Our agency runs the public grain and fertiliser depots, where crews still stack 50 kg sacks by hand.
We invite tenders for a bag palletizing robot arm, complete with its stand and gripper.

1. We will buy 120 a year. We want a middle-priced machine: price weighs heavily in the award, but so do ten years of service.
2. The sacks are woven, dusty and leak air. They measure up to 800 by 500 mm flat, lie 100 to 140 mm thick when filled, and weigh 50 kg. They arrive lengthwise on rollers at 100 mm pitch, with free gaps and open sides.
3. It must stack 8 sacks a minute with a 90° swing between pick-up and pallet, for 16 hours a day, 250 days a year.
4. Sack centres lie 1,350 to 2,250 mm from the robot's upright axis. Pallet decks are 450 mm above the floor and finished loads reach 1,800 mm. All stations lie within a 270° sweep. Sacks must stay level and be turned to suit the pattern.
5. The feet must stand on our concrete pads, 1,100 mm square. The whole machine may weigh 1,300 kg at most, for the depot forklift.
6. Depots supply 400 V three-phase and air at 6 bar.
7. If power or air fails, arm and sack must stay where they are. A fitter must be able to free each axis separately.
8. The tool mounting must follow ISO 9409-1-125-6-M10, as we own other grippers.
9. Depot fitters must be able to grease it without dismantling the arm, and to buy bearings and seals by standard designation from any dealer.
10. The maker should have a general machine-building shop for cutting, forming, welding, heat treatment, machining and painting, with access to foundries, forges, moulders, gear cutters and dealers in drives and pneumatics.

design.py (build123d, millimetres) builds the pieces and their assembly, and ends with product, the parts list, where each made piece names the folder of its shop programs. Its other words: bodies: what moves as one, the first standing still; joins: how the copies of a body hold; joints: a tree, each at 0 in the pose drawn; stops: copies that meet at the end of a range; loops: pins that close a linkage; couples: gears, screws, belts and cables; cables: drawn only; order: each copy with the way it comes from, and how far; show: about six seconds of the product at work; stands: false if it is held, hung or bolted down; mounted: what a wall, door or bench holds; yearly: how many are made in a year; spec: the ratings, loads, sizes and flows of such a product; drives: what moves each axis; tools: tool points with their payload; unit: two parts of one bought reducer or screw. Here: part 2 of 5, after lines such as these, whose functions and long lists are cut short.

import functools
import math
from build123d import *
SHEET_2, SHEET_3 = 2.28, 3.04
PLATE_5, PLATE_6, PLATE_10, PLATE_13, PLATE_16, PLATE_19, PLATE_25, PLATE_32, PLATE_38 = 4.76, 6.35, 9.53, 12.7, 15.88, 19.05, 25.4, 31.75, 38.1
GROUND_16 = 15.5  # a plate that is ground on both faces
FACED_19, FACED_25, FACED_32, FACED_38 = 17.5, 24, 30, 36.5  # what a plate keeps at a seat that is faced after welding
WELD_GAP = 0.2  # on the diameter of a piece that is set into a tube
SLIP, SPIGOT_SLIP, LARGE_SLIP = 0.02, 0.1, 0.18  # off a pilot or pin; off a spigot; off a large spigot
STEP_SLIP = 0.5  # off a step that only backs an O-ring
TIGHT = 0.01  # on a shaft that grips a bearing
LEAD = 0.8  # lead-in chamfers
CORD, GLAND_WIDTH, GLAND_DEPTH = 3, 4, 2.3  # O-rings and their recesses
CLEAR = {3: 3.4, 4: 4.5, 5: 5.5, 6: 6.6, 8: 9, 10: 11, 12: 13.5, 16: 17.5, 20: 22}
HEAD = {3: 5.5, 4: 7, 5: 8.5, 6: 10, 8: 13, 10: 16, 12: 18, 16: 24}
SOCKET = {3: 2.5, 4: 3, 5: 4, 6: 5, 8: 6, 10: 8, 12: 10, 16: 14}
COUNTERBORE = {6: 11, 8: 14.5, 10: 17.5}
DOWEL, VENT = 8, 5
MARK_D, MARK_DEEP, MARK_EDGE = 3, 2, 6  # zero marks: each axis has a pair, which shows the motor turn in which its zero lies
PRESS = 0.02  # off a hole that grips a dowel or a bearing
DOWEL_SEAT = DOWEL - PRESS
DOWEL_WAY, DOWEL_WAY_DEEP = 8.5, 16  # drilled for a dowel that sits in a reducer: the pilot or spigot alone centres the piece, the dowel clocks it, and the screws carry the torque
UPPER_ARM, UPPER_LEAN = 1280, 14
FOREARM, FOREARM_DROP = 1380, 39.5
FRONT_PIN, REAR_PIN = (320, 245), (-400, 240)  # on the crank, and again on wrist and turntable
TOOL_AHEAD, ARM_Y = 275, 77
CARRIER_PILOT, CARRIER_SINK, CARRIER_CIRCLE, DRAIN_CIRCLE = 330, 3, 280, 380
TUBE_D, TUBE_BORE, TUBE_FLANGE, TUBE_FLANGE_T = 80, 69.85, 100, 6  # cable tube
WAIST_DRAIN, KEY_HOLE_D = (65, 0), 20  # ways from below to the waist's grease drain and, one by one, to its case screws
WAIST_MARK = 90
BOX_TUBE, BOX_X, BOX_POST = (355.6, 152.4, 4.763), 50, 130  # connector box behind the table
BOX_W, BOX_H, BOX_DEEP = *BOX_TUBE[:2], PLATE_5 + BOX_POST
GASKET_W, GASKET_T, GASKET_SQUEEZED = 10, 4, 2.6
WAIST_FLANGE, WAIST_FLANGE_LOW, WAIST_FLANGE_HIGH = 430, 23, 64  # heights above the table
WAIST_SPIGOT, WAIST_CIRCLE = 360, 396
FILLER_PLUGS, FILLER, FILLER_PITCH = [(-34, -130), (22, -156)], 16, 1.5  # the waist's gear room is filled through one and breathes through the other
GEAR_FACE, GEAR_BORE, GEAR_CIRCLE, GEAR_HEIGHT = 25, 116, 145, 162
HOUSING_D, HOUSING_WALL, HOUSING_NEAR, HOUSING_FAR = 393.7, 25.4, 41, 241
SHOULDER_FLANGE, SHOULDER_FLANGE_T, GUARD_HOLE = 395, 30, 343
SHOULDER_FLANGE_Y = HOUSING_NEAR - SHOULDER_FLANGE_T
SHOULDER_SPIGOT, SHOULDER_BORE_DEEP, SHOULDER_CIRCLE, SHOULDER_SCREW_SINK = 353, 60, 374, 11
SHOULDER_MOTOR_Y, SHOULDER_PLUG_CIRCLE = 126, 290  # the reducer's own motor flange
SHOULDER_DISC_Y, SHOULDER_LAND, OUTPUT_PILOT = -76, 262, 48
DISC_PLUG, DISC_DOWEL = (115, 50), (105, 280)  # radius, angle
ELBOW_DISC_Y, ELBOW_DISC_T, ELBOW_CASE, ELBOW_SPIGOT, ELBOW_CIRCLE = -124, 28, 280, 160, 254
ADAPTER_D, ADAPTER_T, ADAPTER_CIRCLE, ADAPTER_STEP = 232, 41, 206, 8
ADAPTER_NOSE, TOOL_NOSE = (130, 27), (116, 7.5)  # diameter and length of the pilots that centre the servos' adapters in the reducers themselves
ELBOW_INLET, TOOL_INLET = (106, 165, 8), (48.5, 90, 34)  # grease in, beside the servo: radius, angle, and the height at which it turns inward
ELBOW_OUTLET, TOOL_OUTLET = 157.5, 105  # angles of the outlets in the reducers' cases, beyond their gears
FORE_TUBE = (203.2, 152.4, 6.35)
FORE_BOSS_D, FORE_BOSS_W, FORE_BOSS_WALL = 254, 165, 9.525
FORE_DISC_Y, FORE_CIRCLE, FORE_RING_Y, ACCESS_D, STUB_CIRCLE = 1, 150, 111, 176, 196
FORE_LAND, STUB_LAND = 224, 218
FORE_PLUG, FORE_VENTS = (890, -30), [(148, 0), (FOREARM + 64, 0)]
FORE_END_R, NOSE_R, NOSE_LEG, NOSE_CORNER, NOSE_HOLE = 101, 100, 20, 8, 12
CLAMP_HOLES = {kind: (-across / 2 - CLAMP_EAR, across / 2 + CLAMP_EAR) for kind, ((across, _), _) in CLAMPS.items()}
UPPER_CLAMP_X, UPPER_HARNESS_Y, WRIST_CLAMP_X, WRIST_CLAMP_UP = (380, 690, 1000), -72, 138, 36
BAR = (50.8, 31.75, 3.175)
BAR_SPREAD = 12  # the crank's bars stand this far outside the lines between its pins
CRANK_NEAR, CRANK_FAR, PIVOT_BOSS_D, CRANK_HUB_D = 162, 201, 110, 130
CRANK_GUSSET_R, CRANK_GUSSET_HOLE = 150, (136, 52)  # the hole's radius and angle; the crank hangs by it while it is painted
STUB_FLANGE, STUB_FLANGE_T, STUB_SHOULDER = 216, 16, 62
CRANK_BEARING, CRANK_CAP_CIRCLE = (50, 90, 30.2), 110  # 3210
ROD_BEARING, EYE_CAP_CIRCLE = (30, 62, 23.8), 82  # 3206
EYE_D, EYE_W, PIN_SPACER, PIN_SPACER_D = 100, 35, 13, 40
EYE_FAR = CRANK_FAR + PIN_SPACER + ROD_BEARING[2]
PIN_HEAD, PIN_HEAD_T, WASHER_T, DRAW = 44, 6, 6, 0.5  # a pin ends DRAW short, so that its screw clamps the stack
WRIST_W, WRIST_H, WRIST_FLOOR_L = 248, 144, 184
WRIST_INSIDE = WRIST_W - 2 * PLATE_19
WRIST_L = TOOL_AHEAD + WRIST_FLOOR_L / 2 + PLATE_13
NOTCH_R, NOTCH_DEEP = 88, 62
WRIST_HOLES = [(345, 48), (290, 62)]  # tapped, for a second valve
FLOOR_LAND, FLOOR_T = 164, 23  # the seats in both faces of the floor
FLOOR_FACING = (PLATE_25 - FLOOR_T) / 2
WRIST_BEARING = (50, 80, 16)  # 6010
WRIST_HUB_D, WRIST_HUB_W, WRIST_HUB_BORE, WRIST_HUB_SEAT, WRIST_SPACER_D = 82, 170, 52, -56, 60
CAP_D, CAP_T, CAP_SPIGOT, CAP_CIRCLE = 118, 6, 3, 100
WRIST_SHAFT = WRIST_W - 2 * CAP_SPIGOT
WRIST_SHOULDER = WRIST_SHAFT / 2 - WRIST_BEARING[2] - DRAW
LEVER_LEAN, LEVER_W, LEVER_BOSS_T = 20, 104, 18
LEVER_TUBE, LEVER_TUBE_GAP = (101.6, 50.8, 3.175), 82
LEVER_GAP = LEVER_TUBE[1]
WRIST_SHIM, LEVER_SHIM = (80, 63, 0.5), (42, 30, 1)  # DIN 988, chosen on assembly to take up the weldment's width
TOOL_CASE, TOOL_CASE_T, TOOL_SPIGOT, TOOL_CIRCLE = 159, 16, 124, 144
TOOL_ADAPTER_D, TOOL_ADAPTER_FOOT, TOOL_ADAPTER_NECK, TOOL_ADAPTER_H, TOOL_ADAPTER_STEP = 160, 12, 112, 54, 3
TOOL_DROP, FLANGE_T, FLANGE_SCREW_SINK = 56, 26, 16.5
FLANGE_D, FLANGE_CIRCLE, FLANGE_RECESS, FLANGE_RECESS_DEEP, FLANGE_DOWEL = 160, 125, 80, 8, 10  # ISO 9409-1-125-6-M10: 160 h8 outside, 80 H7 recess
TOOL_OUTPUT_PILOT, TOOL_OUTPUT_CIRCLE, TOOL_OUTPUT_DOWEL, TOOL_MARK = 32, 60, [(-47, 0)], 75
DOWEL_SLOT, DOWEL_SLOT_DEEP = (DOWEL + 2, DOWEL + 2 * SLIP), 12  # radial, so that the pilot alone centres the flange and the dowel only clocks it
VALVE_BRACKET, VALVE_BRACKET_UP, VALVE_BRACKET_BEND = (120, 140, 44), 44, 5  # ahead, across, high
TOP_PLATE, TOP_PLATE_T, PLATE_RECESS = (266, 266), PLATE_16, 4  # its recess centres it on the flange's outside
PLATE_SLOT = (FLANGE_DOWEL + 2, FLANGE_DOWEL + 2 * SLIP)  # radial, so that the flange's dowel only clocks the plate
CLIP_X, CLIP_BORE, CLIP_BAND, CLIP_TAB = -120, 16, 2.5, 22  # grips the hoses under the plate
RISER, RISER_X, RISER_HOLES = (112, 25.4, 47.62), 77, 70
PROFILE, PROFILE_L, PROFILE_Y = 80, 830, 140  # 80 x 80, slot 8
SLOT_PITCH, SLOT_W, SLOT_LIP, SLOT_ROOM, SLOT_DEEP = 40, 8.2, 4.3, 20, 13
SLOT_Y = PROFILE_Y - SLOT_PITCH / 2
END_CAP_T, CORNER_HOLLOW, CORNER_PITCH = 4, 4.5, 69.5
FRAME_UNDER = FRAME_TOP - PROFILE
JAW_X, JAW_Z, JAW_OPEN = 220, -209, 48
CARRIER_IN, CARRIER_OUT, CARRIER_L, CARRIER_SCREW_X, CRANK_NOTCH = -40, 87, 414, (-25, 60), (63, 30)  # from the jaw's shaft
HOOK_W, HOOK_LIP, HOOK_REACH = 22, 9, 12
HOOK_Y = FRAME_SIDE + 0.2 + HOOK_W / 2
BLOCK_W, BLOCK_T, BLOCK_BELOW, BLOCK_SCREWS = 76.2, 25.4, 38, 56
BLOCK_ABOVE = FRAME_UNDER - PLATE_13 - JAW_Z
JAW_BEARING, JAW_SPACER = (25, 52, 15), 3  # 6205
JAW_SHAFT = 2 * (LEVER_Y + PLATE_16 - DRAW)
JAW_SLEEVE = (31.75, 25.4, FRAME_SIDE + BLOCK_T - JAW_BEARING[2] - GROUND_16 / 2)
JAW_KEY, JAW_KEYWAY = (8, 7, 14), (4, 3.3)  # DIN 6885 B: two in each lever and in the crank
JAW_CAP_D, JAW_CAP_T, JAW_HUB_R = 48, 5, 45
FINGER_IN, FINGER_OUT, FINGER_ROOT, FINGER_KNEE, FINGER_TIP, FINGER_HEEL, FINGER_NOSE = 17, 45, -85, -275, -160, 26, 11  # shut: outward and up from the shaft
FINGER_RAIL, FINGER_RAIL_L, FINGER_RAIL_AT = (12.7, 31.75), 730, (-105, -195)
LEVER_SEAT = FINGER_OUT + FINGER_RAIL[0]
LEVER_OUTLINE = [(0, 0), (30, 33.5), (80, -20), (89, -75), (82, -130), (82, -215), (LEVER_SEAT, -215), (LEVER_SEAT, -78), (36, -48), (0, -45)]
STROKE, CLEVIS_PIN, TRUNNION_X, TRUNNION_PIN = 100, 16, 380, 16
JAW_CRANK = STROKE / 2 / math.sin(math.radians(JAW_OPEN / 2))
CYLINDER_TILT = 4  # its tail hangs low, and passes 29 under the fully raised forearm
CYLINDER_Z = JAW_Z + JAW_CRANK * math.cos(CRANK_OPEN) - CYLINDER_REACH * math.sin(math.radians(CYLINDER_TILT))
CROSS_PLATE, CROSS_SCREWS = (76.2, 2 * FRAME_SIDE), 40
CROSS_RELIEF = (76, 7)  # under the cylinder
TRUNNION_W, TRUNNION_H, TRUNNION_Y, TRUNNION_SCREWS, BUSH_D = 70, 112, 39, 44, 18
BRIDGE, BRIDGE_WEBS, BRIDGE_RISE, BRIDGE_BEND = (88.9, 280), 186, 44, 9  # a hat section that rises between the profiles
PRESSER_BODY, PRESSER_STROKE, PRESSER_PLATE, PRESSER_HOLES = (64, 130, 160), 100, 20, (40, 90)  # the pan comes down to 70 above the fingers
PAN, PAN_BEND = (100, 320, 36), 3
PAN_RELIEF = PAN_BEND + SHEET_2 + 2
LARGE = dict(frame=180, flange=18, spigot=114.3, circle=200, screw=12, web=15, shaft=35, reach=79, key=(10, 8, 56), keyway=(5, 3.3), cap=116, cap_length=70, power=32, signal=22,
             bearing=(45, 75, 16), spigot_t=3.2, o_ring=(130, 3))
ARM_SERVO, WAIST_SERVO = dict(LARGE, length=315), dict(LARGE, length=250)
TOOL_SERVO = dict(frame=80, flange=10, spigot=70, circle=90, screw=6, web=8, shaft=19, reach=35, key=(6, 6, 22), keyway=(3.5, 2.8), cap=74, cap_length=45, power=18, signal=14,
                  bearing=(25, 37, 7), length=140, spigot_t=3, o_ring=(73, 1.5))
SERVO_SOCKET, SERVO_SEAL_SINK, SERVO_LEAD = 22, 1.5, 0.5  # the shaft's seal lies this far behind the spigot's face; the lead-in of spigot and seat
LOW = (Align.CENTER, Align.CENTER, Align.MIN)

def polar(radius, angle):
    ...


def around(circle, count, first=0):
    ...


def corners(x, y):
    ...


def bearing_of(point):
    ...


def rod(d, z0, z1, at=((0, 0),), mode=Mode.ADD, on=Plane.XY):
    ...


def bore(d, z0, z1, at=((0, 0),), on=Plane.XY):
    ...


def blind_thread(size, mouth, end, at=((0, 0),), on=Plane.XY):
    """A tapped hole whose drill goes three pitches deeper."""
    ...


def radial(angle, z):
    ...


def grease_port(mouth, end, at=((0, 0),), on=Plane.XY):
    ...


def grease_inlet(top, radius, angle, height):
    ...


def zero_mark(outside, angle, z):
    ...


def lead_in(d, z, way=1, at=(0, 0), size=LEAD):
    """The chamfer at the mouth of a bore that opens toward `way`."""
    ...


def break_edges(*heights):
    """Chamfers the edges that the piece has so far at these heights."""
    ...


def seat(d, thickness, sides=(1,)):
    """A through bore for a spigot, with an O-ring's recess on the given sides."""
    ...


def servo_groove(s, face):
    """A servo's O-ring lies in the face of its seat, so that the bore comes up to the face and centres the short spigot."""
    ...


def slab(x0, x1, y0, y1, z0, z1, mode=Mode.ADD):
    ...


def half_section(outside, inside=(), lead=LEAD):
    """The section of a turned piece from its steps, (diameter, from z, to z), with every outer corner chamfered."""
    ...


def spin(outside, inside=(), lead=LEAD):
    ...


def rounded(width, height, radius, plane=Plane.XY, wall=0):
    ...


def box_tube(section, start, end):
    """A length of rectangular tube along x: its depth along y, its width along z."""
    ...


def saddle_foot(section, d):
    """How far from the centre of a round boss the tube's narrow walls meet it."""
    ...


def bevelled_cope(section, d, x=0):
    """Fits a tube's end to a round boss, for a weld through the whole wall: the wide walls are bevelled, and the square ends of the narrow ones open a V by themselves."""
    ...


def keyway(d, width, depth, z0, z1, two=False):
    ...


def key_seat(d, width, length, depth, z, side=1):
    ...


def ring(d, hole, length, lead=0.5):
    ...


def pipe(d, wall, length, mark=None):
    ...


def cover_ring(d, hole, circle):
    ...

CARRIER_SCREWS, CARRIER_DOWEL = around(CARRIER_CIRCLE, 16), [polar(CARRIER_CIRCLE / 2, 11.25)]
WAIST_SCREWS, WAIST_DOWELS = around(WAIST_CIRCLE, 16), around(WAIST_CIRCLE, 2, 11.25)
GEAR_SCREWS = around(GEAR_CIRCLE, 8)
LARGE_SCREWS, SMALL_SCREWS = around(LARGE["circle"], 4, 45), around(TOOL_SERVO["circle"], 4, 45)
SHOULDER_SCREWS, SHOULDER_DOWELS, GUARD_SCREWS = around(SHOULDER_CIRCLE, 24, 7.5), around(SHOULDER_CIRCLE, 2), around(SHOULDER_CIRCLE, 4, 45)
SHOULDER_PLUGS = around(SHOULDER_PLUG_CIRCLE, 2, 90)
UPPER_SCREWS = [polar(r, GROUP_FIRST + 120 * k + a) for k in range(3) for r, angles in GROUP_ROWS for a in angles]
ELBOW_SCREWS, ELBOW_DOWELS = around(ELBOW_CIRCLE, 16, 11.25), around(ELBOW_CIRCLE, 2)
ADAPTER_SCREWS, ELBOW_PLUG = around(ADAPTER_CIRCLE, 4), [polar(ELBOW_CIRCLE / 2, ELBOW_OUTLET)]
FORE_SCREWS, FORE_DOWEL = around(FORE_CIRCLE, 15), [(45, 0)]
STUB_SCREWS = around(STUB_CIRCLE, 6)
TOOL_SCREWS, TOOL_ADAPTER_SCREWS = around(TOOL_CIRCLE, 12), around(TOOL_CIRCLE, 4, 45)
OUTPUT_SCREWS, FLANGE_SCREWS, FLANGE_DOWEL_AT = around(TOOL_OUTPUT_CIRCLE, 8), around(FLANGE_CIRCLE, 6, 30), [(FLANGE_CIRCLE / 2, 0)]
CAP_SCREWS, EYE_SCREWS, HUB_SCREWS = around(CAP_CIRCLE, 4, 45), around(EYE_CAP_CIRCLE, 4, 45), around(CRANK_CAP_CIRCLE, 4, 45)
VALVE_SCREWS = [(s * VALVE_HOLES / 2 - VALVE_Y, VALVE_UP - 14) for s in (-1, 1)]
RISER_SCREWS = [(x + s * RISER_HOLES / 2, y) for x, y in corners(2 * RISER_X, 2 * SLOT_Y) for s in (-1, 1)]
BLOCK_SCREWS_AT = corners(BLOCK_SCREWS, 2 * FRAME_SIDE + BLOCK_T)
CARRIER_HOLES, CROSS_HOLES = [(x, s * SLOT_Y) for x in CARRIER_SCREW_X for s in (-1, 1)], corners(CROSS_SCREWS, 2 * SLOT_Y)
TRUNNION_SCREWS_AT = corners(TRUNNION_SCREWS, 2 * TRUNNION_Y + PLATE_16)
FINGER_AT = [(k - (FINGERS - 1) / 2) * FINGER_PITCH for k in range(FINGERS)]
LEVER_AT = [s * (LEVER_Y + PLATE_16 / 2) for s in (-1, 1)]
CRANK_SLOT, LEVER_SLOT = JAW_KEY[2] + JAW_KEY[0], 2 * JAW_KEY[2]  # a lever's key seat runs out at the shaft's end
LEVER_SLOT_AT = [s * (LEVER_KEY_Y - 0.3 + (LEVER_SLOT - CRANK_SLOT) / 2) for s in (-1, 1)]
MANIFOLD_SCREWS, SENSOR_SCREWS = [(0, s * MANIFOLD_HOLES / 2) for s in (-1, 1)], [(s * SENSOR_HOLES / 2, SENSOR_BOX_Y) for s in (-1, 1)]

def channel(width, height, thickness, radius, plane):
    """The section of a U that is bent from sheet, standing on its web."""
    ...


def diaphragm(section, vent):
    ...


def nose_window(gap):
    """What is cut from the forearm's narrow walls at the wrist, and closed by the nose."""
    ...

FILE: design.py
def make_forearm_tube():
    depth, width, wall = FORE_TUBE
    with BuildPart() as part:
        box_tube(FORE_TUBE, saddle_foot(FORE_TUBE, FORE_BOSS_D), FOREARM + depth / 2)
        bevelled_cope(FORE_TUBE, FORE_BOSS_D)
        extrude(nose_window(0), depth, both=True, mode=Mode.SUBTRACT)
        with BuildSketch(Plane((FOREARM, 0, 0))):
            Rectangle(depth, 2 * depth, align=(Align.MIN, Align.CENTER))
            Circle(FORE_END_R, mode=Mode.SUBTRACT)
        extrude(amount=width, both=True, mode=Mode.SUBTRACT)
        bore(WRIST_HUB_D + WELD_GAP, -width, width, [(FOREARM, 0)])
        bore(VENT, -width, width, FORE_VENTS)
        bore(8, -width, width, [FORE_PLUG])
    return part.part


def make_forearm_nose():
    """In the forearm tube's coordinates."""
    depth, width, _ = FORE_TUBE
    with BuildPart() as part:
        with BuildSketch(Plane((FOREARM - depth, 0, 0))):
            SlotCenterToCenter(2 * depth, 2 * NOSE_R)
            SlotCenterToCenter(2 * depth, 2 * (NOSE_R - PLATE_5), mode=Mode.SUBTRACT)
        extrude(amount=width, both=True)
        extrude(nose_window(WELD_GAP), depth, both=True, mode=Mode.INTERSECT)
        bore(NOSE_HOLE, FOREARM, FOREARM + depth, on=Plane.YZ)  # for the key of the wrist shaft's set screw
    return part.part


def make_forearm_boss():
    return pipe(FORE_BOSS_D, FORE_BOSS_WALL, FORE_BOSS_W, mark=(180, MARK_EDGE))  # it faces the arm boss's mark with the two arms square


def make_forearm_diaphragm():
    return diaphragm(FORE_TUBE, 16)


FORE_DISC = FORE_BOSS_D - 2 * FORE_BOSS_WALL - WELD_GAP


def make_forearm_disc():
    with BuildPart() as part:
        rod(FORE_DISC, FACED_25 - PLATE_25, FACED_25)
        bore(FORE_LAND, FACED_25 - PLATE_25, 0)
        bore(OUTPUT_PILOT, 0, FACED_25)
        lead_in(OUTPUT_PILOT, 0, -1)
        bore(CLEAR[12], 0, FACED_25, FORE_SCREWS)
        bore(DOWEL_WAY, 0, DOWEL_WAY_DEEP, FORE_DOWEL)  # its floor shuts in the dowel, which is only pushed into the carrier
    return part.part


def make_forearm_ring():
    with BuildPart() as part:
        rod(FORE_DISC, 0, PLATE_25)
        bore(STUB_LAND, FACED_25, PLATE_25)
        bore(ACCESS_D, 0, FACED_25)
        lead_in(ACCESS_D, FACED_25)
        bore(8, 0, FACED_25, STUB_SCREWS)
    return part.part


def make_wrist_hub():
    with BuildPart() as part:
        spin([(WRIST_HUB_D, -WRIST_HUB_W / 2, WRIST_HUB_W / 2)], [(WRIST_HUB_BORE + 2, -WRIST_HUB_W / 2, WRIST_HUB_SEAT), (WRIST_HUB_BORE, WRIST_HUB_SEAT, WRIST_HUB_W / 2)])
        bore(10, 0, WRIST_HUB_D, on=Plane.YZ)
    return part.part


STUB_Y = FORE_RING_Y + FACED_25
STUB_SEAT = CRANK_FAR - CRANK_BEARING[2] - STUB_Y


def make_crank_stub():
    end = STUB_SEAT + CRANK_BEARING[2] - DRAW
    with BuildPart() as part:
        spin([(ACCESS_D - SPIGOT_SLIP, -5, 0), (STUB_FLANGE, 0, STUB_FLANGE_T), (STUB_SHOULDER, STUB_FLANGE_T, STUB_SEAT), (CRANK_BEARING[0], STUB_SEAT, end)])
        bore(CLEAR[8], 0, STUB_FLANGE_T, STUB_SCREWS)
        bore(COUNTERBORE[8], STUB_FLANGE_T - 8.5, STUB_FLANGE_T, STUB_SCREWS)
        blind_thread(12, end, end - 24)
    return part.part


def make_stub_washer():
    return ring(STUB_SHOULDER, CLEAR[12], WASHER_T)


# ================================================================ crank and rods
CRANK_W = CRANK_FAR - CRANK_NEAR
# Each bar: its length between centres, the bosses at its ends, and how far it stands to one side.
FRONT_BAR = (math.hypot(*FRONT_PIN), CRANK_HUB_D, PIVOT_BOSS_D, -BAR_SPREAD)
REAR_BAR = (math.hypot(*REAR_PIN), CRANK_HUB_D, PIVOT_BOSS_D, BAR_SPREAD)
TOP_BAR = (math.dist(FRONT_PIN, REAR_PIN), PIVOT_BOSS_D, PIVOT_BOSS_D, BAR_SPREAD)
FRONT_ROD, REAR_ROD = (FOREARM, EYE_D, EYE_D, 0), (UPPER_ARM, EYE_D, EYE_D, 0)


def bar_foot(d, offset):
    return math.sqrt((d / 2) ** 2 - (BAR[0] / 2 - BAR[2] + abs(offset)) ** 2)


def coped_bar(span, first, second, offset):
    with BuildPart() as part:
        box_tube(BAR, bar_foot(first, offset), span - bar_foot(second, offset))
        bore(first, -BAR[1], BAR[1], [(0, -offset)])
        bore(second, -BAR[1], BAR[1], [(span, -offset)])
    return part.part


def make_crank_front_bar():
    return coped_bar(*FRONT_BAR)


def make_crank_rear_bar():
    return coped_bar(*REAR_BAR)


def make_crank_top_bar():
    return coped_bar(*TOP_BAR)


def make_front_rod_tube():
    return coped_bar(*FRONT_ROD)


def make_rear_rod_tube():
    return coped_bar(*REAR_ROD)


def bearing_boss(d, width, bearing, screws):
    """The outer ring is a transition fit, held between the shoulder and a cap."""
    floor = width - bearing[2]
    with BuildPart() as part:
        spin([(d, 0, width)], [(bearing[1] - 9, 0, floor), (bearing[1], floor, width)])
        blind_thread(6, width, width - 14, screws)
    return part.part


def make_crank_hub():
    return bearing_boss(CRANK_HUB_D, CRANK_W, CRANK_BEARING, HUB_SCREWS)


def make_crank_gusset():
    """It fills the corner between the two bars that meet at the hub."""
    with BuildPart() as part:
        with BuildSketch():
            Circle(CRANK_GUSSET_R)
            Circle(CRANK_HUB_D / 2, mode=Mode.SUBTRACT)
            for pin, side in ((FRONT_PIN, 1), (REAR_PIN, -1)):
                with Locations(Rot(0, 0, bearing_of(pin)) * Pos(0, side * (BAR[0] / 2 - BAR_SPREAD - CRANK_GUSSET_R))):
                    Rectangle(4 * CRANK_GUSSET_R, 2 * CRANK_GUSSET_R, mode=Mode.SUBTRACT)
        extrude(amount=PLATE_6)
        bore(12, 0, PLATE_6, [polar(*CRANK_GUSSET_HOLE)])
    return part.part


def make_crank_cap():
    return cover_ring(CRANK_HUB_D, CRANK_BEARING[1] - 9, CRANK_CAP_CIRCLE)


def make_rod_eye():
    return bearing_boss(EYE_D, EYE_W, ROD_BEARING, EYE_SCREWS)


def make_eye_cap():
    return cover_ring(EYE_D, ROD_BEARING[1] - 9, EYE_CAP_CIRCLE)


def make_pivot_boss():
    return ring(PIVOT_BOSS_D, ROD_BEARING[0], CRANK_W, LEAD)


def pivot_pin(grip, draw=DRAW):
    with BuildPart() as part:
        spin([(PIN_HEAD, -PIN_HEAD_T, 0), (ROD_BEARING[0] - SLIP / 2, 0, grip - draw)])
        blind_thread(12, grip - draw, grip - draw - 24)
        blind_thread(8, -PIN_HEAD_T, 4)  # takes a puller
    return part.part


ROD_GRIP, LEVER_GRIP = EYE_FAR - CRANK_NEAR, LEVER_BOSS_T + 2 * PLATE_13 + LEVER_GAP


def make_rod_pin():
    return pivot_pin(ROD_GRIP)


def make_lever_pin():
    return pivot_pin(LEVER_GRIP, 2)  # the welded lever's width scatters more


def make_pin_spacer():
    return ring(PIN_SPACER_D, ROD_BEARING[0] + 0.1, PIN_SPACER)


def make_pin_washer():
    return ring(PIN_HEAD, CLEAR[12], WASHER_T)


# ================================================================ wrist
def make_wrist_side():
    with BuildPart() as part:
        slab(0, WRIST_L, -WRIST_H / 2, WRIST_H / 2, 0, PLATE_19)
        rod(WRIST_H, 0, PLATE_19)
        break_edges(0, PLATE_19)
        bore(WRIST_BEARING[1] - PRESS, 0, PLATE_19)
        lead_in(WRIST_BEARING[1] - PRESS, PLATE_19)
        bore(6, 0, PLATE_19, CAP_SCREWS)
        blind_thread(8, PLATE_19, PLATE_19 - 10, [(x, -up) for x, up in WRIST_HOLES])
        blind_thread(6, 0, 12, [(WRIST_CLAMP_X + u, v) for u in CLAMP_HOLES["Wrist"] for v in (-WRIST_CLAMP_UP, WRIST_CLAMP_UP)])  # twice, so that one piece serves both sides
    return part.part


def make_wrist_wall():
    with BuildPart() as part:
        slab(-WRIST_INSIDE / 2, WRIST_INSIDE / 2, -WRIST_H / 2, WRIST_H / 2, 0, PLATE_13)
        bore(2 * NOTCH_R, 0, PLATE_13, [(0, WRIST_H / 2 - NOTCH_DEEP + NOTCH_R)])
    return part.part


def make_wrist_floor():
    low, high = -FLOOR_FACING, FLOOR_T + FLOOR_FACING
    with BuildPart() as part:
        slab(-WRIST_INSIDE / 2, WRIST_INSIDE / 2, -WRIST_FLOOR_L / 2, WRIST_FLOOR_L / 2, low, high)
        bore(FLOOR_LAND, low, 0)
        bore(FLOOR_LAND, FLOOR_T, high)
        seat(TOOL_SPIGOT, FLOOR_T, (1, -1))
        bore(6, 0, FLOOR_T, TOOL_SCREWS + TOOL_ADAPTER_SCREWS)
    return part.part


def make_wrist_lever():
    """Its origin is the rod's pin; it leans back from there down to the wrist's top."""
    drop, lean = FRONT_PIN[1] - WRIST_H / 2, math.radians(LEVER_LEAN)
    foot, half = -drop * math.tan(lean), LEVER_W / 2 / math.cos(lean)
    with BuildPart() as part:
        with BuildSketch():
            Polygon((foot - half, -drop), (foot + half, -drop), polar(LEVER_W / 2, -LEVER_LEAN), polar(LEVER_W / 2, 180 - LEVER_LEAN), align=None)
            Circle(LEVER_W / 2)
        extrude(amount=PLATE_13)
        bore(ROD_BEARING[0], 0, PLATE_13)
    return part.part


LEVER_TUBE_END = FRONT_PIN[1] / math.cos(math.radians(LEVER_LEAN))


def make_lever_tube():
    with BuildPart() as part:
        box_tube(LEVER_TUBE, LEVER_TUBE_GAP, LEVER_TUBE_END)
    return part.part


def make_lever_boss():
    return ring(EYE_D, ROD_BEARING[0], LEVER_BOSS_T, LEAD)


def make_valve_bracket():
    """An angle: x runs across the wrist's front, z ahead of it."""
    ahead, across, high = VALVE_BRACKET
    edge = -ARM_Y - WRIST_W / 2
    with BuildPart() as part:
        with BuildSketch(Plane.XZ.offset(-VALVE_BRACKET_UP)):
            Polygon((edge, 0), (edge + across, 0), (edge + across, PLATE_5), (edge + PLATE_5, PLATE_5), (edge + PLATE_5, ahead), (edge, ahead), align=None)
            fillet([v for v in vertices() if math.dist((v.X, v.Y), (edge, 0)) < 0.01], VALVE_BRACKET_BEND + PLATE_5)
            fillet([v for v in vertices() if math.dist((v.X, v.Y), (edge + PLATE_5, PLATE_5)) < 0.01], VALVE_BRACKET_BEND)
        extrude(amount=-high)
        bore(4, 0, PLATE_5, VALVE_SCREWS)
    return part.part


def make_wrist_shaft():
    end, shoulder, journal = WRIST_SHAFT / 2, WRIST_SHOULDER, WRIST_BEARING[0] + TIGHT
    with BuildPart() as part:
        spin([(journal, -end, -shoulder), (WRIST_HUB_BORE - SLIP, -shoulder, shoulder), (journal, shoulder, end)])
    return part.part


WRIST_SPACER = (WRIST_SHAFT - WRIST_HUB_W) / 2 - WRIST_BEARING[2]


def make_wrist_spacer():
    return ring(WRIST_SPACER_D, WRIST_HUB_BORE + 0.1, WRIST_SPACER)


def make_wrist_cap():
    with BuildPart() as part:
        spin([(WRIST_BEARING[1] - 0.05, WRIST_SHIM[2] - CAP_SPIGOT, 0), (CAP_D, 0, CAP_T)])
        bore(WRIST_BEARING[1] - 9, -CAP_SPIGOT, 0)
        bore(CLEAR[6], 0, CAP_T, CAP_SCREWS)
    return part.part


def make_tool_adapter():
    (nose, reach), step, top = TOOL_NOSE, TOOL_ADAPTER_STEP, TOOL_ADAPTER_H
    with BuildPart() as part:
        spin([(nose - SLIP, -reach, -step), (TOOL_SPIGOT - STEP_SLIP, -step, 0), (TOOL_ADAPTER_D, 0, TOOL_ADAPTER_FOOT), (TOOL_ADAPTER_NECK, TOOL_ADAPTER_FOOT, top)],
             [(TOOL_SERVO["spigot"], -reach, top)], SERVO_LEAD)
        servo_groove(TOOL_SERVO, top)
        bore(CLEAR[6], 0, TOOL_ADAPTER_FOOT, TOOL_ADAPTER_SCREWS)
        blind_thread(6, top, top - 14, SMALL_SCREWS)
        grease_inlet(top, *TOOL_INLET)
    return part.part


def make_tool_flange():
    with BuildPart() as part:
        spin([(FLANGE_D - SLIP, 0, FLANGE_T)], [(FLANGE_RECESS, 0, FLANGE_RECESS_DEEP), (TOOL_OUTPUT_PILOT, FLANGE_RECESS_DEEP, FLANGE_T)])
        bore(CLEAR[8], 0, FLANGE_T, OUTPUT_SCREWS)
        bore(COUNTERBORE[8], 0, FLANGE_SCREW_SINK, OUTPUT_SCREWS)
        bore(10, 0, FLANGE_T, FLANGE_SCREWS)
        bore(FLANGE_DOWEL - PRESS, 0, FLANGE_T, FLANGE_DOWEL_AT)
        with BuildSketch(Plane.XY.offset(FLANGE_T)):
            with Locations(*TOOL_OUTPUT_DOWEL):
                SlotOverall(*DOWEL_SLOT)
        extrude(amount=-DOWEL_SLOT_DEEP, mode=Mode.SUBTRACT)
        zero_mark(FLANGE_D, TOOL_MARK, FLANGE_T - MARK_EDGE)
    return part.part


# ================================================================ gripper
def make_gripper_plate():
    with BuildPart() as part:
        extrude(rounded(*TOP_PLATE, 4), TOP_PLATE_T)
        bore(FLANGE_D + SPIGOT_SLIP, TOP_PLATE_T - PLATE_RECESS, TOP_PLATE_T)  # the play lies here, as the flange has its standard's size
        lead_in(FLANGE_D + SPIGOT_SLIP, TOP_PLATE_T, size=0.5)
        bore(FLANGE_RECESS, 0, TOP_PLATE_T)
        bore(CLEAR[10], 0, TOP_PLATE_T, FLANGE_SCREWS)
        with BuildSketch():
            with Locations(*FLANGE_DOWEL_AT):
                SlotOverall(*PLATE_SLOT)
        extrude(amount=TOP_PLATE_T, mode=Mode.SUBTRACT)
        bore(CLEAR[8], 0, TOP_PLATE_T, RISER_SCREWS)
        bore(6, 0, TOP_PLATE_T, [(CLIP_X, CLIP_TAB)])
    return part.part


def make_riser():
    with BuildPart() as part:
        Box(*RISER, align=LOW)
        bore(CLEAR[8], 0, RISER[2], [(-RISER_HOLES / 2, 0), (RISER_HOLES / 2, 0)])
    return part.part


def profile_section():
    """Outline and hollows of the slotted profile."""
    half, outline = PROFILE / 2, []
    slot = [(0, -SLOT_W / 2), (-SLOT_LIP, -SLOT_W / 2), (-SLOT_LIP, -SLOT_ROOM / 2), (-7, -SLOT_ROOM / 2), (-SLOT_DEEP, -5)]
    slot += [(u, -v) for u, v in slot[::-1]]
    side = [(half, 3 - half), *((half + u, s * SLOT_PITCH / 2 + v) for s in (-1, 1) for u, v in slot), (half, half - 3)]
    core = [(37, -7), (37, 7), (32, 7), (24, 13), (15, 13)]
    quarter = lambda points, k: [tuple(round(c, 3) for c in Vector(p).rotate(Axis.Z, 90 * k))[:2] for p in points]
    hollows = [[p for k in range(4) for p in quarter(core + [(13, 15), (13, 24), (7, 32)], k)]]
    low, high = (CORNER_PITCH - CORNER_HOLLOW) / 2, (CORNER_PITCH + CORNER_HOLLOW) / 2
    hollows += [quarter([(high, high), (low, high), (low, low), (high, low)], k) for k in range(4)]
    return [p for k in range(4) for p in quarter(side, k)], hollows


def make_frame_profile():
    outline, hollows = profile_section()
    with BuildPart() as part:
        with BuildSketch(Plane.YZ):
            Polygon(*outline, align=None)
            for hollow in hollows:
                Polygon(*hollow, align=None, mode=Mode.SUBTRACT)
        extrude(amount=PROFILE_L / 2, both=True)
    return part.part


def make_jaw_carrier():
    with BuildPart() as part:
        extrude(rounded(CARRIER_OUT - CARRIER_IN, CARRIER_L, 4, Plane(((CARRIER_OUT + CARRIER_IN) / 2, 0, 0))), PLATE_13)
        extrude(rounded(2 * CRANK_NOTCH[0], CRANK_NOTCH[1], 8), PLATE_13, mode=Mode.SUBTRACT)
        break_edges(0, PLATE_13)
        bore(CLEAR[8], 0, PLATE_13, BLOCK_SCREWS_AT + CARRIER_HOLES)
        bore(8, 0, PLATE_13, [(0, s * HOOK_Y) for s in (-1, 1)])
    return part.part


def make_carrier_hook():
    """Its screw runs along y; the lip reaches over the profile toward -x."""
    half, top = HOOK_W / 2, PROFILE + HOOK_LIP
    with BuildPart() as part:
        with BuildSketch():
            Polygon((-half, 0), (half, 0), (half, top), (-half - HOOK_REACH, top), (-half - HOOK_REACH, PROFILE), (-half, PROFILE), align=None)
            fillet(vertices().group_by(Axis.Y)[-1], 4)
            fillet([v for v in vertices() if math.dist((v.X, v.Y), (-half, PROFILE)) < 0.01], 3.3)
        extrude(amount=PLATE_19)
        bore(CLEAR[8], -top, 0, [(0, PLATE_19 / 2)], Plane.XZ)
    return part.part

def make_bearing_block():
    with BuildPart() as part:
        slab(-BLOCK_W / 2, BLOCK_W / 2, -BLOCK_BELOW, BLOCK_ABOVE, 0, BLOCK_T)
        bore(JAW_BEARING[1] - 7, 0, BLOCK_T)
        bore(JAW_BEARING[1] - PRESS, BLOCK_T - JAW_BEARING[2], BLOCK_T)
        lead_in(JAW_BEARING[1] - PRESS, BLOCK_T)
        blind_thread(8, -BLOCK_ABOVE, 20 - BLOCK_ABOVE, [(s * BLOCK_SCREWS / 2, BLOCK_T / 2) for s in (-1, 1)], Plane.XZ)
    return part.part


def make_jaw_shaft():
    with BuildPart() as part:
        rod(JAW_BEARING[0] - SLIP / 2, -JAW_SHAFT / 2, JAW_SHAFT / 2)
        for side in (-1, 1):
            key_seat(JAW_BEARING[0], JAW_KEY[0], CRANK_SLOT, JAW_KEYWAY[0], 0, side)
            for z in LEVER_SLOT_AT:
                key_seat(JAW_BEARING[0], JAW_KEY[0], LEVER_SLOT, JAW_KEYWAY[0], z, side)
            blind_thread(8, side * JAW_SHAFT / 2, side * (JAW_SHAFT / 2 - 18))
    return part.part


def make_jaw_spacer():
    return ring(32, JAW_BEARING[0] + 0.1, JAW_SPACER, 0.3)


def make_jaw_sleeve():
    return ring(*JAW_SLEEVE, 0.3)


def make_jaw_cap():
    return ring(JAW_CAP_D, CLEAR[8], JAW_CAP_T)


def keyed_hub(width):
    bore(JAW_BEARING[0], 0, width)
    lead_in(JAW_BEARING[0], width, size=0.5)
    keyway(JAW_BEARING[0], JAW_KEY[0], JAW_KEYWAY[1], 0, width, two=True)


def make_jaw_lever():
    with BuildPart() as part:
        with BuildSketch():
            Polygon(*LEVER_OUTLINE[::-1], align=None)
            Circle(JAW_HUB_R)
            bend = lambda *ks: [v for v in vertices() if any(math.dist((v.X, v.Y), LEVER_OUTLINE[k]) < 0.01 for k in ks)]
            fillet(bend(2, 3, 4), 40)
            fillet(bend(7, 8), 16)
            fillet(bend(5), 8)
        extrude(amount=PLATE_16)
        keyed_hub(PLATE_16)
        blind_thread(8, LEVER_SEAT, LEVER_SEAT + 15, [(up, PLATE_16 / 2) for up in FINGER_RAIL_AT], Plane.YZ)
    return part.part


CRANK_EYE_AT, JAW_CRANK_HUB = polar(JAW_CRANK, 90 - JAW_OPEN / 2 - CYLINDER_TILT), 30


def make_jaw_crank():
    eye = CLEVIS_PIN
    slope = math.degrees(math.acos((JAW_CRANK_HUB - eye) / JAW_CRANK))
    edge = lambda centre, r, side: tuple(c + p for c, p in zip(centre, polar(r, bearing_of(CRANK_EYE_AT) + side * slope)))
    with BuildPart() as part:
        with BuildSketch():
            Polygon(edge((0, 0), JAW_CRANK_HUB, -1), edge(CRANK_EYE_AT, eye, -1), edge(CRANK_EYE_AT, eye, 1), edge((0, 0), JAW_CRANK_HUB, 1), align=None)
            Circle(JAW_CRANK_HUB)
            with Locations(CRANK_EYE_AT):
                Circle(eye)
        extrude(amount=GROUND_16)
        keyed_hub(GROUND_16)
        bore(BUSH_D, 0, GROUND_16, [CRANK_EYE_AT])
        lead_in(BUSH_D, GROUND_16, at=CRANK_EYE_AT, size=0.5)
    return part.part


def make_finger_rail():
    with BuildPart() as part:
        Box(FINGER_RAIL_L, FINGER_RAIL[1], FINGER_RAIL[0], align=LOW)
        break_edges(0, FINGER_RAIL[0])
        bore(CLEAR[5], 0, FINGER_RAIL[0], [(x, 0) for x in FINGER_AT])
        bore(CLEAR[8], 0, FINGER_RAIL[0], [(x, 0) for x in LEVER_AT])
    return part.part


def make_finger():
    outline = [(FINGER_IN, FINGER_ROOT), (FINGER_IN, FINGER_KNEE + FINGER_HEEL), (FINGER_TIP, FINGER_KNEE + FINGER_NOSE), (FINGER_TIP, FINGER_KNEE), (FINGER_OUT, FINGER_KNEE), (FINGER_OUT, FINGER_ROOT)]
    with BuildPart() as part:
        with BuildSketch():
            Polygon(*outline, align=None)
            for k, radius in enumerate((4, 8, 5, 5, 26, 4)):
                fillet([v for v in vertices() if math.dist((v.X, v.Y), outline[k]) < 0.01], radius)
        extrude(amount=PLATE_10)
        blind_thread(5, FINGER_OUT, FINGER_OUT - 10, [(up, PLATE_10 / 2) for up in FINGER_RAIL_AT], Plane.YZ)
    return part.part


def make_cross_plate():
    with BuildPart() as part:
        Box(*CROSS_PLATE, PLATE_13, align=LOW)
        break_edges(0, PLATE_13)
        slab(-CROSS_PLATE[0], CROSS_PLATE[0], -CROSS_RELIEF[0] / 2, CROSS_RELIEF[0] / 2, PLATE_13 - CROSS_RELIEF[1], PLATE_13, Mode.SUBTRACT)
        bore(CLEAR[8], 0, PLATE_13, TRUNNION_SCREWS_AT + CROSS_HOLES)
    return part.part


def make_trunnion_bracket():
    foot = FRAME_UNDER - CYLINDER_Z
    crown = foot + TRUNNION_H - TRUNNION_W / 2
    with BuildPart() as part:
        slab(-TRUNNION_W / 2, TRUNNION_W / 2, foot, crown, 0, PLATE_16)
        rod(TRUNNION_W, 0, PLATE_16, [(0, crown)])
        bore(BUSH_D, 0, PLATE_16)
        lead_in(BUSH_D, PLATE_16, size=0.5)
        blind_thread(8, -foot, -foot - 16, [(s * TRUNNION_SCREWS / 2, PLATE_16 / 2) for s in (-1, 1)], Plane.XZ)
    return part.part


def make_presser_bridge():
    web, end, top = BRIDGE_WEBS / 2, BRIDGE[1] / 2, BRIDGE_RISE + PLATE_6
    side = [(web - PLATE_6, BRIDGE_RISE), (web - PLATE_6, 0), (end, 0), (end, PLATE_6), (web, PLATE_6), (web, top)]
    with BuildPart() as part:
        with BuildSketch(Plane.YZ):
            Polygon(*side, *((-y, z) for y, z in side[::-1]), align=None)
            bend = lambda *ks: [v for v in vertices() if any(math.dist((abs(v.X), v.Y), side[k]) < 0.01 for k in ks)]
            fillet(bend(0, 4), BRIDGE_BEND)
            fillet(bend(1, 5), BRIDGE_BEND + PLATE_6)
        extrude(amount=BRIDGE[0] / 2, both=True)
        bore(CLEAR[8], 0, top, corners(*PRESSER_HOLES) + [(0, s * SLOT_Y) for s in (-1, 1)])
        bore(4, 0, top, MANIFOLD_SCREWS + SENSOR_SCREWS)
    return part.part


def make_presser_pan():
    with BuildPart() as part:
        extrude(channel(PAN[0], PAN[2], SHEET_2, PAN_BEND, Plane.XZ), PAN[1] / 2 - PAN_RELIEF, both=True)
        extrude(channel(PAN[1], PAN[2], SHEET_2, PAN_BEND, Plane.YZ), PAN[0] / 2 - PAN_RELIEF, both=True)
        break_edges(PAN[2])
        bore(CLEAR[8], 0, SHEET_2, corners(*PRESSER_HOLES))
    return part.part


# ================================================================ bought parts
def hexagon(across, z0, z1, mode=Mode.ADD):
    with BuildSketch(Plane.XY.offset(min(z0, z1)), mode=Mode.PRIVATE) as section:
        RegularPolygon(across / 2, 6, major_radius=False)
    extrude(section.sketch, abs(z1 - z0), mode=mode)


@functools.cache
def cap_screw(d, length):
    with BuildPart() as part:
        spin([(d, -length, 0), (HEAD[d], 0, d)], lead=min(0.6, d / 10))
        hexagon(SOCKET[d], 0.45 * d, d, Mode.SUBTRACT)
    return part.part


@functools.cache
def button_screw(d, length):
    with BuildPart() as part:
        rod(d, -length, 0)
        rod(1.75 * d, 0, 0.1 * d)
        with Locations((0, 0, 0.1 * d)):
            Cone(0.875 * d, 0.42 * d, 0.45 * d, align=LOW)
        hexagon(SOCKET[d] - 1, 0.2 * d, d, Mode.SUBTRACT)
    return part.part


@functools.cache
def set_screw(d, length):
    with BuildPart() as part:
        spin([(d, -length, 0)], lead=0.6)
        hexagon(d / 2, -0.39 * length, 0, Mode.SUBTRACT)
    return part.part


@functools.cache
def dowel(d, length):
    with BuildPart() as part:
        spin([(d, 0, length)], lead=d / 10)
    return part.part


@functools.cache
def o_ring(d, cord):
    with BuildPart() as part:
        Torus((d + cord) / 2, cord / 2)
    return part.part


@functools.cache
def bearing_ring(bearing, outer):
    d, outside, width = bearing
    land = d + 0.32 * (outside - d)
    race = [(land, 0, 0.25 * width), (land - 0.12 * (outside - d), 0.25 * width, 0.75 * width), (land, 0.75 * width, width)]
    with BuildPart() as part:
        spin(*(([(outside, 0, width)], widened(race)) if outer else (race, [(d, 0, width)])), 0.6)
    return part.part


@functools.cache
def parallel_key(key, round_ends=True):
    """Lies along z on the floor of its seat at x = 0."""
    with BuildPart() as part:
        with BuildSketch(Plane((0, 0, 0), x_dir=(0, 0, 1), z_dir=(1, 0, 0))):
            (SlotOverall if round_ends else Rectangle)(key[2], key[0])
        extrude(amount=key[1])
        chamfer(edges().group_by(Axis.X)[-1], 0.4)
    return part.part


def servo_rooms(s):
    """Where the stack, the middle shield and the brake end, and the bore that holds them."""
    return -0.16 * s["length"], -0.62 * s["length"], -0.72 * s["length"], -0.94 * s["length"], 0.84 * s["frame"]


def servo_bearings(s):
    """Where the rotor's two bearings begin."""
    return -2 - s["bearing"][2], servo_rooms(s)[2] + 1


def servo_sockets(s):
    """Power and encoder socket: thread, foot on +x, and z."""
    return (s["power"], s["frame"] / 2 - 2, -0.83 * s["length"]), (s["signal"], s["cap"] / 2 - 2, -s["length"] - s["cap_length"] / 2)


def servo_frame(s):
    size, length, back = s["frame"], s["length"], s["length"] + s["cap_length"]
    front, stack, shield, brake, room = servo_rooms(s)
    screws = around(s["circle"], 4, 45)
    with BuildPart() as part:
        extrude(rounded(size, size, size / 7), -s["flange"])
        with BuildSketch(Plane.XY.offset(-s["flange"])):
            RectangleRounded(size - 4, size - 4, size / 12)
            with Locations(*[(1.2 * x, 1.2 * y) for x, y in screws]):
                RectangleRounded(0.3 * size, 0.3 * size, 0.075 * size, mode=Mode.SUBTRACT)
        extrude(amount=s["flange"] - length)
        for z in (front, shield):
            extrude(rounded(size + 4, size + 4, size / 12 + 4, Plane.XY.offset(z), 5), 1.5, mode=Mode.SUBTRACT)
        spin([(s["cap"], -back, -length)], lead=size / 30)
        rod(s["cap"], -length - size / 30, -length)
        extrude(rounded(s["cap"] / 5, s["cap"] / 2, s["cap"] / 16, Plane((-s["cap"] / 5, 0, -back))), 1, mode=Mode.SUBTRACT)  # the recess for its rating plate
        spin([(s["spigot"] - SLIP, -1, s["spigot_t"])], lead=SERVO_LEAD)
        for thread, foot, z in servo_sockets(s):
            slab(foot - 6, foot + 4, -0.65 * thread, 0.65 * thread, z - 0.65 * thread, z + 0.65 * thread)
            rod(thread, foot, foot + SERVO_SOCKET, [(0, z)], on=Plane.YZ)
        bore(CLEAR[s["screw"]], -s["flange"], 0, screws)
        bore(room, stack - size / 12, front + size / 12)
        bore(room, brake, shield)
        bore(0.7 * s["cap"], 5 - back, -length)
        bore(s["bearing"][0] + 0.2, 5 - back, s["spigot_t"])
        bore(s["bearing"][1], s["spigot_t"] - SERVO_SEAL_SINK, s["spigot_t"])
        for z in servo_bearings(s):
            bore(s["bearing"][1], z, z + s["bearing"][2])
    return part.part


def servo_stator(s):
    front, stack, shield, brake, room = servo_rooms(s)
    with BuildPart() as part:
        spin([(room - 12, stack - s["frame"] / 14, stack), (room, stack, front), (room - 12, front, front + s["frame"] / 14)], [(0.58 * room + 1.5, stack - s["frame"] / 14, front + s["frame"] / 14)], 2)
    return part.part


def servo_key_at(s):
    return s["reach"] - 4 - s["key"][2] / 2


def servo_rotor(s):
    front, stack, shield, brake, room = servo_rooms(s)
    journal, middle = s["bearing"][0], (shield + brake) / 2
    with BuildPart() as part:
        spin([(journal / 4, -s["length"] - 0.5 * s["cap_length"], -s["length"]), (journal, -s["length"], middle - 2), (0.75 * room, middle - 2, middle + 2), (journal, middle + 2, stack),
              (0.58 * room, stack, front), (journal, front, s["spigot_t"]), (s["shaft"] - SLIP / 2, s["spigot_t"], s["reach"])], lead=0.5)
        key_seat(s["shaft"], s["key"][0], s["key"][2], s["keyway"][0], servo_key_at(s))
        bore(s["screw"], s["reach"] - 2.5 * s["screw"], s["reach"])
    return part.part


def servo_brake(s):
    front, stack, shield, brake, room = servo_rooms(s)
    middle = (shield + brake) / 2
    with BuildPart() as part:
        spin([(room, brake, shield)], [(s["shaft"] + 14, brake, middle - 2.1), (0.75 * room + 2, middle - 2.1, middle + 2.1), (s["shaft"] + 14, middle + 2.1, shield)], 0)
    return part.part


def servo_encoder(s):
    with BuildPart() as part:
        spin([(0.7 * s["cap"], -s["length"] - 0.6 * s["cap_length"], -s["length"] - 1)], [(s["bearing"][0] / 4 + 0.2, -s["length"] - 0.6 * s["cap_length"], -s["length"] - 1)])
    return part.part


@functools.cache
def plug(thread):
    """Its mouth is at z = 0, its cable leaves at 1.5 threads."""
    with BuildPart() as part:
        spin([(thread + 7, 0, 0.7 * thread), (thread + 1, 0.7 * thread, 1.2 * thread), (0.7 * thread, 1.2 * thread, 1.5 * thread)], lead=1)
        bore(thread, 0, 10)
    return part.part


@functools.cache
def angled_plug(thread):
    """Its mouth is at z = 0; its cable leaves along x, 1.2 threads from the axis and 0.9 above the mouth."""
    with BuildPart() as part:
        spin([(thread + 7, 0, 0.4 * thread), (thread + 1, 0.4 * thread, 1.4 * thread)], lead=2)
        rod(0.8 * thread, 0, 1.2 * thread, [(0, 0.9 * thread)], on=Plane.YZ)
        bore(thread, 0, 10)
    return part.part


def widened(steps):
    """The bore in which these steps turn."""
    ends = [b[1] + (0.1 if a[0] > b[0] else -0.1) for a, b in zip(steps, steps[1:])]
    return [(d + 0.2, z0, z1) for (d, *_), z0, z1 in zip(steps, [steps[0][1], *ends], [*ends, steps[-1][2]])]


def reducer_input(s, tip):
    """The input gear. A screw draws its web against the end of the servo's shaft, and it goes into the reducer with the servo."""
    mouth, hub = s["spigot_t"] + 1, s["reach"] + s["web"]
    with BuildPart() as part:
        spin([(s["shaft"] + 22, mouth, hub), (s["shaft"] + 6, hub, tip)], [(s["shaft"], mouth, s["reach"]), (CLEAR[s["screw"]], s["reach"], hub), (HEAD[s["screw"]] + 2, hub, tip)], 0.5)
        keyway(s["shaft"], s["key"][0], s["keyway"][1], 0, s["reach"])
    return part.part


def input_room(s, tip, face, way=1):
    """The room of the input gear in a carrier, for a servo whose flange lies at z = face."""
    for d, end in ((s["shaft"] + 32, s["reach"] + s["web"] + 2), (s["shaft"] + 8, tip + 2)):
        bore(d, face, face + way * end)


# Each reducer's pair of angular-contact main bearings and its output seal: bore, outside and width, and where they begin.
MAIN_BEARINGS = {"Waist": ((280, 340, 24), (38, 82)), "Shoulder": ((270, 330, 26), (28, 70)), "Elbow": ((190, 236, 18), (-81, -42)), "Tool": ((90, 116, 10), (-17.5, 3))}
OUTPUT_SEALS = {"Waist": ((300, 330, 10), 25), "Shoulder": ((256, 272, 10), -32), "Elbow": ((222, 244, 9), -20), "Tool": ((110, 122, 6), -24)}


def bearing_rooms(name):
    """Cuts the seats of a reducer's bearings and seal."""
    (bearing, starts), (seal, start) = MAIN_BEARINGS[name], OUTPUT_SEALS[name]
    for (d, outside, width), z in [*((bearing, z) for z in starts), (seal, start)]:
        with BuildSketch(Plane.XY.offset(z), mode=Mode.PRIVATE) as room:
            Circle(outside / 2)
            Circle(d / 2, mode=Mode.SUBTRACT)
        extrude(room.sketch, width, mode=Mode.SUBTRACT)


def lip_seal(d, outside, width):
    """Drawn free: its lip is smaller than the shaft that it presses on."""
    section = outside - d
    with BuildPart() as part:
        spin([(outside, 0, width)], [(outside - section / 4, 0, 0.4 * width), (d - 0.13 * section, 0.4 * width, width)], 0.5)
    return part.part


# Waist reducer: z from the table's top.
WAIST_CORE, WAIST_CASE_TOP = 300, 110


def waist_case():
    with BuildPart() as part:
        spin([(WAIST_FLANGE, WAIST_FLANGE_LOW, WAIST_FLANGE_HIGH), (WAIST_SPIGOT - LARGE_SLIP, WAIST_FLANGE_HIGH, WAIST_CASE_TOP)], [(WAIST_CORE + 0.2, WAIST_FLANGE_LOW, WAIST_CASE_TOP)], 1.5)
        bearing_rooms("Waist")
        bore(CLEAR[16], WAIST_FLANGE_LOW, WAIST_FLANGE_HIGH, WAIST_SCREWS)
        bore(DOWEL_SEAT, WAIST_FLANGE_HIGH - 16, WAIST_FLANGE_HIGH, WAIST_DOWELS)
        zero_mark(WAIST_FLANGE, WAIST_MARK, WAIST_FLANGE_LOW + MARK_EDGE)
    return part.part


WAIST_SLEEVE = [(140, 60, 80), (150, 80, 92), (140, 92, 128)]


def waist_carrier():
    with BuildPart() as part:
        spin([(CARRIER_PILOT - LARGE_SLIP, -CARRIER_SINK, WAIST_FLANGE_LOW - 0.1), (WAIST_CORE, WAIST_FLANGE_LOW - 0.1, WAIST_CASE_TOP + 0.1), (CARRIER_PILOT, WAIST_CASE_TOP + 0.1, 126)],
             [(TUBE_D + 0.2, -CARRIER_SINK, 126)])
        for d, z0, z1 in widened(WAIST_SLEEVE):
            bore(d, z0 - 0.1 * (z0 == WAIST_SLEEVE[0][1]), z1)
        bore(TUBE_D + 2 * GLAND_WIDTH, -CARRIER_SINK, GLAND_DEPTH - CARRIER_SINK)
        bearing_rooms("Waist")
        bore(16, -CARRIER_SINK, 32, CARRIER_SCREWS)
        bore(DOWEL_SEAT, -CARRIER_SINK, 13, CARRIER_DOWEL)
        grease_port(-CARRIER_SINK, WAIST_SLEEVE[0][1], [WAIST_DRAIN])
    return part.part


def waist_input():
    with BuildPart() as part:
        spin([*WAIST_SLEEVE, (170, 128, GEAR_HEIGHT), (GEAR_BORE - SLIP, GEAR_HEIGHT, GEAR_HEIGHT + 10)], [(TUBE_D + 10, 60, GEAR_HEIGHT + 10)])
        bore(8, GEAR_HEIGHT - 20, GEAR_HEIGHT, GEAR_SCREWS)
    return part.part


# Shoulder and elbow reducers: z is the arm's y.
SHOULDER_FACE, SHOULDER_TIP, SHOULDER_NOSE = SHOULDER_DISC_Y + FACED_32, 135, 278
SHOULDER_CORE = [(256, SHOULDER_FACE, 24), (296, 24, 100)]


def shoulder_case():
    flange, seat_y, back = SHOULDER_FLANGE_Y, HOUSING_NEAR, HOUSING_NEAR + SHOULDER_BORE_DEEP - 2
    with BuildPart() as part:
        spin([(SHOULDER_NOSE, SHOULDER_FACE + 10, flange), (SHOULDER_FLANGE, flange, seat_y), (SHOULDER_SPIGOT - LARGE_SLIP, seat_y, seat_y + 20), (SHOULDER_SPIGOT - 4, seat_y + 20, back),
              (320, back, SHOULDER_MOTOR_Y)], [(LARGE["spigot"], SHOULDER_FACE + 10, SHOULDER_MOTOR_Y)], SERVO_LEAD)
        servo_groove(LARGE, SHOULDER_MOTOR_Y)
        revolve(half_section([(GUARD_HOLE, flange, flange + 6)], [(SHOULDER_NOSE, flange, flange + 6)], 0), Axis.Z, mode=Mode.SUBTRACT)
        for d, z0, z1 in widened(SHOULDER_CORE):
            bore(d, z0, z1 + 2)
        bearing_rooms("Shoulder")
        bore(CLEAR[10], flange, seat_y, SHOULDER_SCREWS)
        bore(COUNTERBORE[10], flange, flange + SHOULDER_SCREW_SINK, SHOULDER_SCREWS)
        bore(DOWEL_SEAT, seat_y - 16, seat_y, SHOULDER_DOWELS)
        bore(4, flange, flange + 8, GUARD_SCREWS)
        bore(12, SHOULDER_MOTOR_Y - 20, SHOULDER_MOTOR_Y, LARGE_SCREWS)
        grease_port(SHOULDER_MOTOR_Y, SHOULDER_CORE[-1][2], SHOULDER_PLUGS)
    return part.part


def shoulder_carrier():
    with BuildPart() as part:
        spin([(OUTPUT_PILOT - SLIP, SHOULDER_DISC_Y + 4, SHOULDER_FACE), *SHOULDER_CORE])
        input_room(ARM_SERVO, SHOULDER_TIP, SHOULDER_MOTOR_Y, -1)
        bearing_rooms("Shoulder")
        bore(12, SHOULDER_FACE, SHOULDER_FACE + 28, UPPER_SCREWS)
        grease_port(SHOULDER_FACE, 62, [polar(*DISC_PLUG)])
        bore(VENT, DISC_PLUG[0], SHOULDER_FLANGE / 2, on=radial(DISC_PLUG[1], 58))
        bore(DOWEL, SHOULDER_FACE, SHOULDER_FACE + 16, [polar(*DISC_DOWEL)])
    return part.part


ELBOW_SEAT_Y, ELBOW_MOTOR_Y, ELBOW_TIP = ELBOW_DISC_Y + ELBOW_DISC_T, ELBOW_DISC_Y - ADAPTER_T, 135
ELBOW_CORE = [(222, -84, -60), (200, -60, -36), (222, -36, FORE_DISC_Y)]


def elbow_case():
    gears = sum(ELBOW_CORE[1][1:]) / 2 - 3
    with BuildPart() as part:
        spin([(ELBOW_SPIGOT - SPIGOT_SLIP, ELBOW_SEAT_Y - 8, ELBOW_SEAT_Y), (ELBOW_CASE, ELBOW_SEAT_Y, ELBOW_SEAT_Y + 30), (268, ELBOW_SEAT_Y + 30, -8)],
             [(ADAPTER_NOSE[0], ELBOW_SEAT_Y - 8, ELBOW_SEAT_Y), (LARGE["shaft"] + 32, ELBOW_SEAT_Y, -8)])
        for d, z0, z1 in widened(ELBOW_CORE):
            bore(d, z0 - (z0 == ELBOW_CORE[0][1]), z1)
        bearing_rooms("Elbow")
        bore(12, ELBOW_SEAT_Y, ELBOW_SEAT_Y + 24, ELBOW_SCREWS)
        bore(DOWEL_SEAT, ELBOW_SEAT_Y, ELBOW_SEAT_Y + 16, ELBOW_DOWELS)
        grease_port(ELBOW_SEAT_Y, gears + 4, ELBOW_PLUG)
        bore(VENT, 0, ELBOW_CIRCLE / 2, on=radial(ELBOW_OUTLET, gears))
    return part.part


def elbow_carrier():
    with BuildPart() as part:
        spin([*ELBOW_CORE, (OUTPUT_PILOT - SLIP, FORE_DISC_Y, FORE_DISC_Y + 12)])
        input_room(ARM_SERVO, ELBOW_TIP, ELBOW_MOTOR_Y)
        bearing_rooms("Elbow")
        bore(12, FORE_DISC_Y - 25, FORE_DISC_Y, FORE_SCREWS)
        bore(DOWEL, FORE_DISC_Y - 16, FORE_DISC_Y, FORE_DOWEL)
    return part.part


# Tool reducer: z from its seat under the wrist.
TOOL_FACE, TOOL_MOTOR_Z, TOOL_TIP = FLANGE_T - TOOL_DROP, FLOOR_T + TOOL_ADAPTER_H, 84
TOOL_CORE = [(110, TOOL_FACE, -12), (98, -12, 2), (110, 2, 14)]
TOOL_PORT = radial(TOOL_OUTLET, -TOOL_CASE_T / 2)


def tool_case():
    top, recess = FLOOR_T - TOOL_ADAPTER_STEP - 0.5, FLOOR_T - TOOL_NOSE[1] - 0.5
    with BuildPart() as part:
        spin([(128, TOOL_FACE + 4, -TOOL_CASE_T), (TOOL_CASE, -TOOL_CASE_T, 0), (TOOL_SPIGOT - SPIGOT_SLIP, 0, top)], [(TOOL_CORE[1][0], TOOL_FACE + 4, recess), (TOOL_NOSE[0], recess, top)], 0.5)
        for d, z0, z1 in widened(TOOL_CORE):
            bore(d, z0, z1 + (z1 == TOOL_CORE[-1][2]))
        bearing_rooms("Tool")
        bore(CLEAR[6], -TOOL_CASE_T, 0, TOOL_SCREWS)
        grease_port(TOOL_CASE / 2, TOOL_CASE / 2 - 14, on=TOOL_PORT)
        bore(3, 0, TOOL_CASE / 2 - 12, on=radial(TOOL_OUTLET, 2.4 - TOOL_CASE_T / 2))
        zero_mark(TOOL_CASE, TOOL_MARK, MARK_EDGE - TOOL_CASE_T)
    return part.part


def tool_carrier():
    with BuildPart() as part:
        spin([(TOOL_OUTPUT_PILOT - SLIP, TOOL_FACE - 8, TOOL_FACE), *TOOL_CORE], lead=0.5)
        input_room(TOOL_SERVO, TOOL_TIP, TOOL_MOTOR_Z, -1)
        bearing_rooms("Tool")
        bore(8, TOOL_FACE, TOOL_FACE + 17, OUTPUT_SCREWS)
        bore(DOWEL_SEAT, TOOL_FACE, TOOL_FACE + 11, TOOL_OUTPUT_DOWEL)
    return part.part


def blanking_screw():
    with BuildPart() as part:
        spin([(8, -8, 0), (25, 0, 3)], lead=0.6)
        hexagon(5, 0.5, 3, Mode.SUBTRACT)
    return part.part


def filler_plug():
    with BuildPart() as part:
        spin([(FILLER, -12, 0), (24, 0, 3), (19, 3, 22)], lead=1)
        hexagon(22, 3, 15)
    return part.part


def floor_anchor():
    # Only what stands above the floor
    with BuildPart() as part:
        spin([(20, 0, PLATE_19 + 32)])
        rod(37, PLATE_19, PLATE_19 + 3)
        hexagon(30, PLATE_19 + 3, PLATE_19 + 21)
    return part.part


def box_post():
    with BuildPart() as part:
        hexagon(8, 0, BOX_POST)
        bore(4, 0, 12)
        bore(4, BOX_POST - 12, BOX_POST)
    return part.part


def lid_gasket():
    """Drawn free, under the lid; the wall's edge squeezes it."""
    with BuildPart() as part:
        extrude(rounded(BOX_W, BOX_H, 2 * BOX_TUBE[2]), -GASKET_T)
        extrude(rounded(BOX_W - 2 * GASKET_W, BOX_H - 2 * GASKET_W, 2), -GASKET_T, mode=Mode.SUBTRACT)
    return part.part
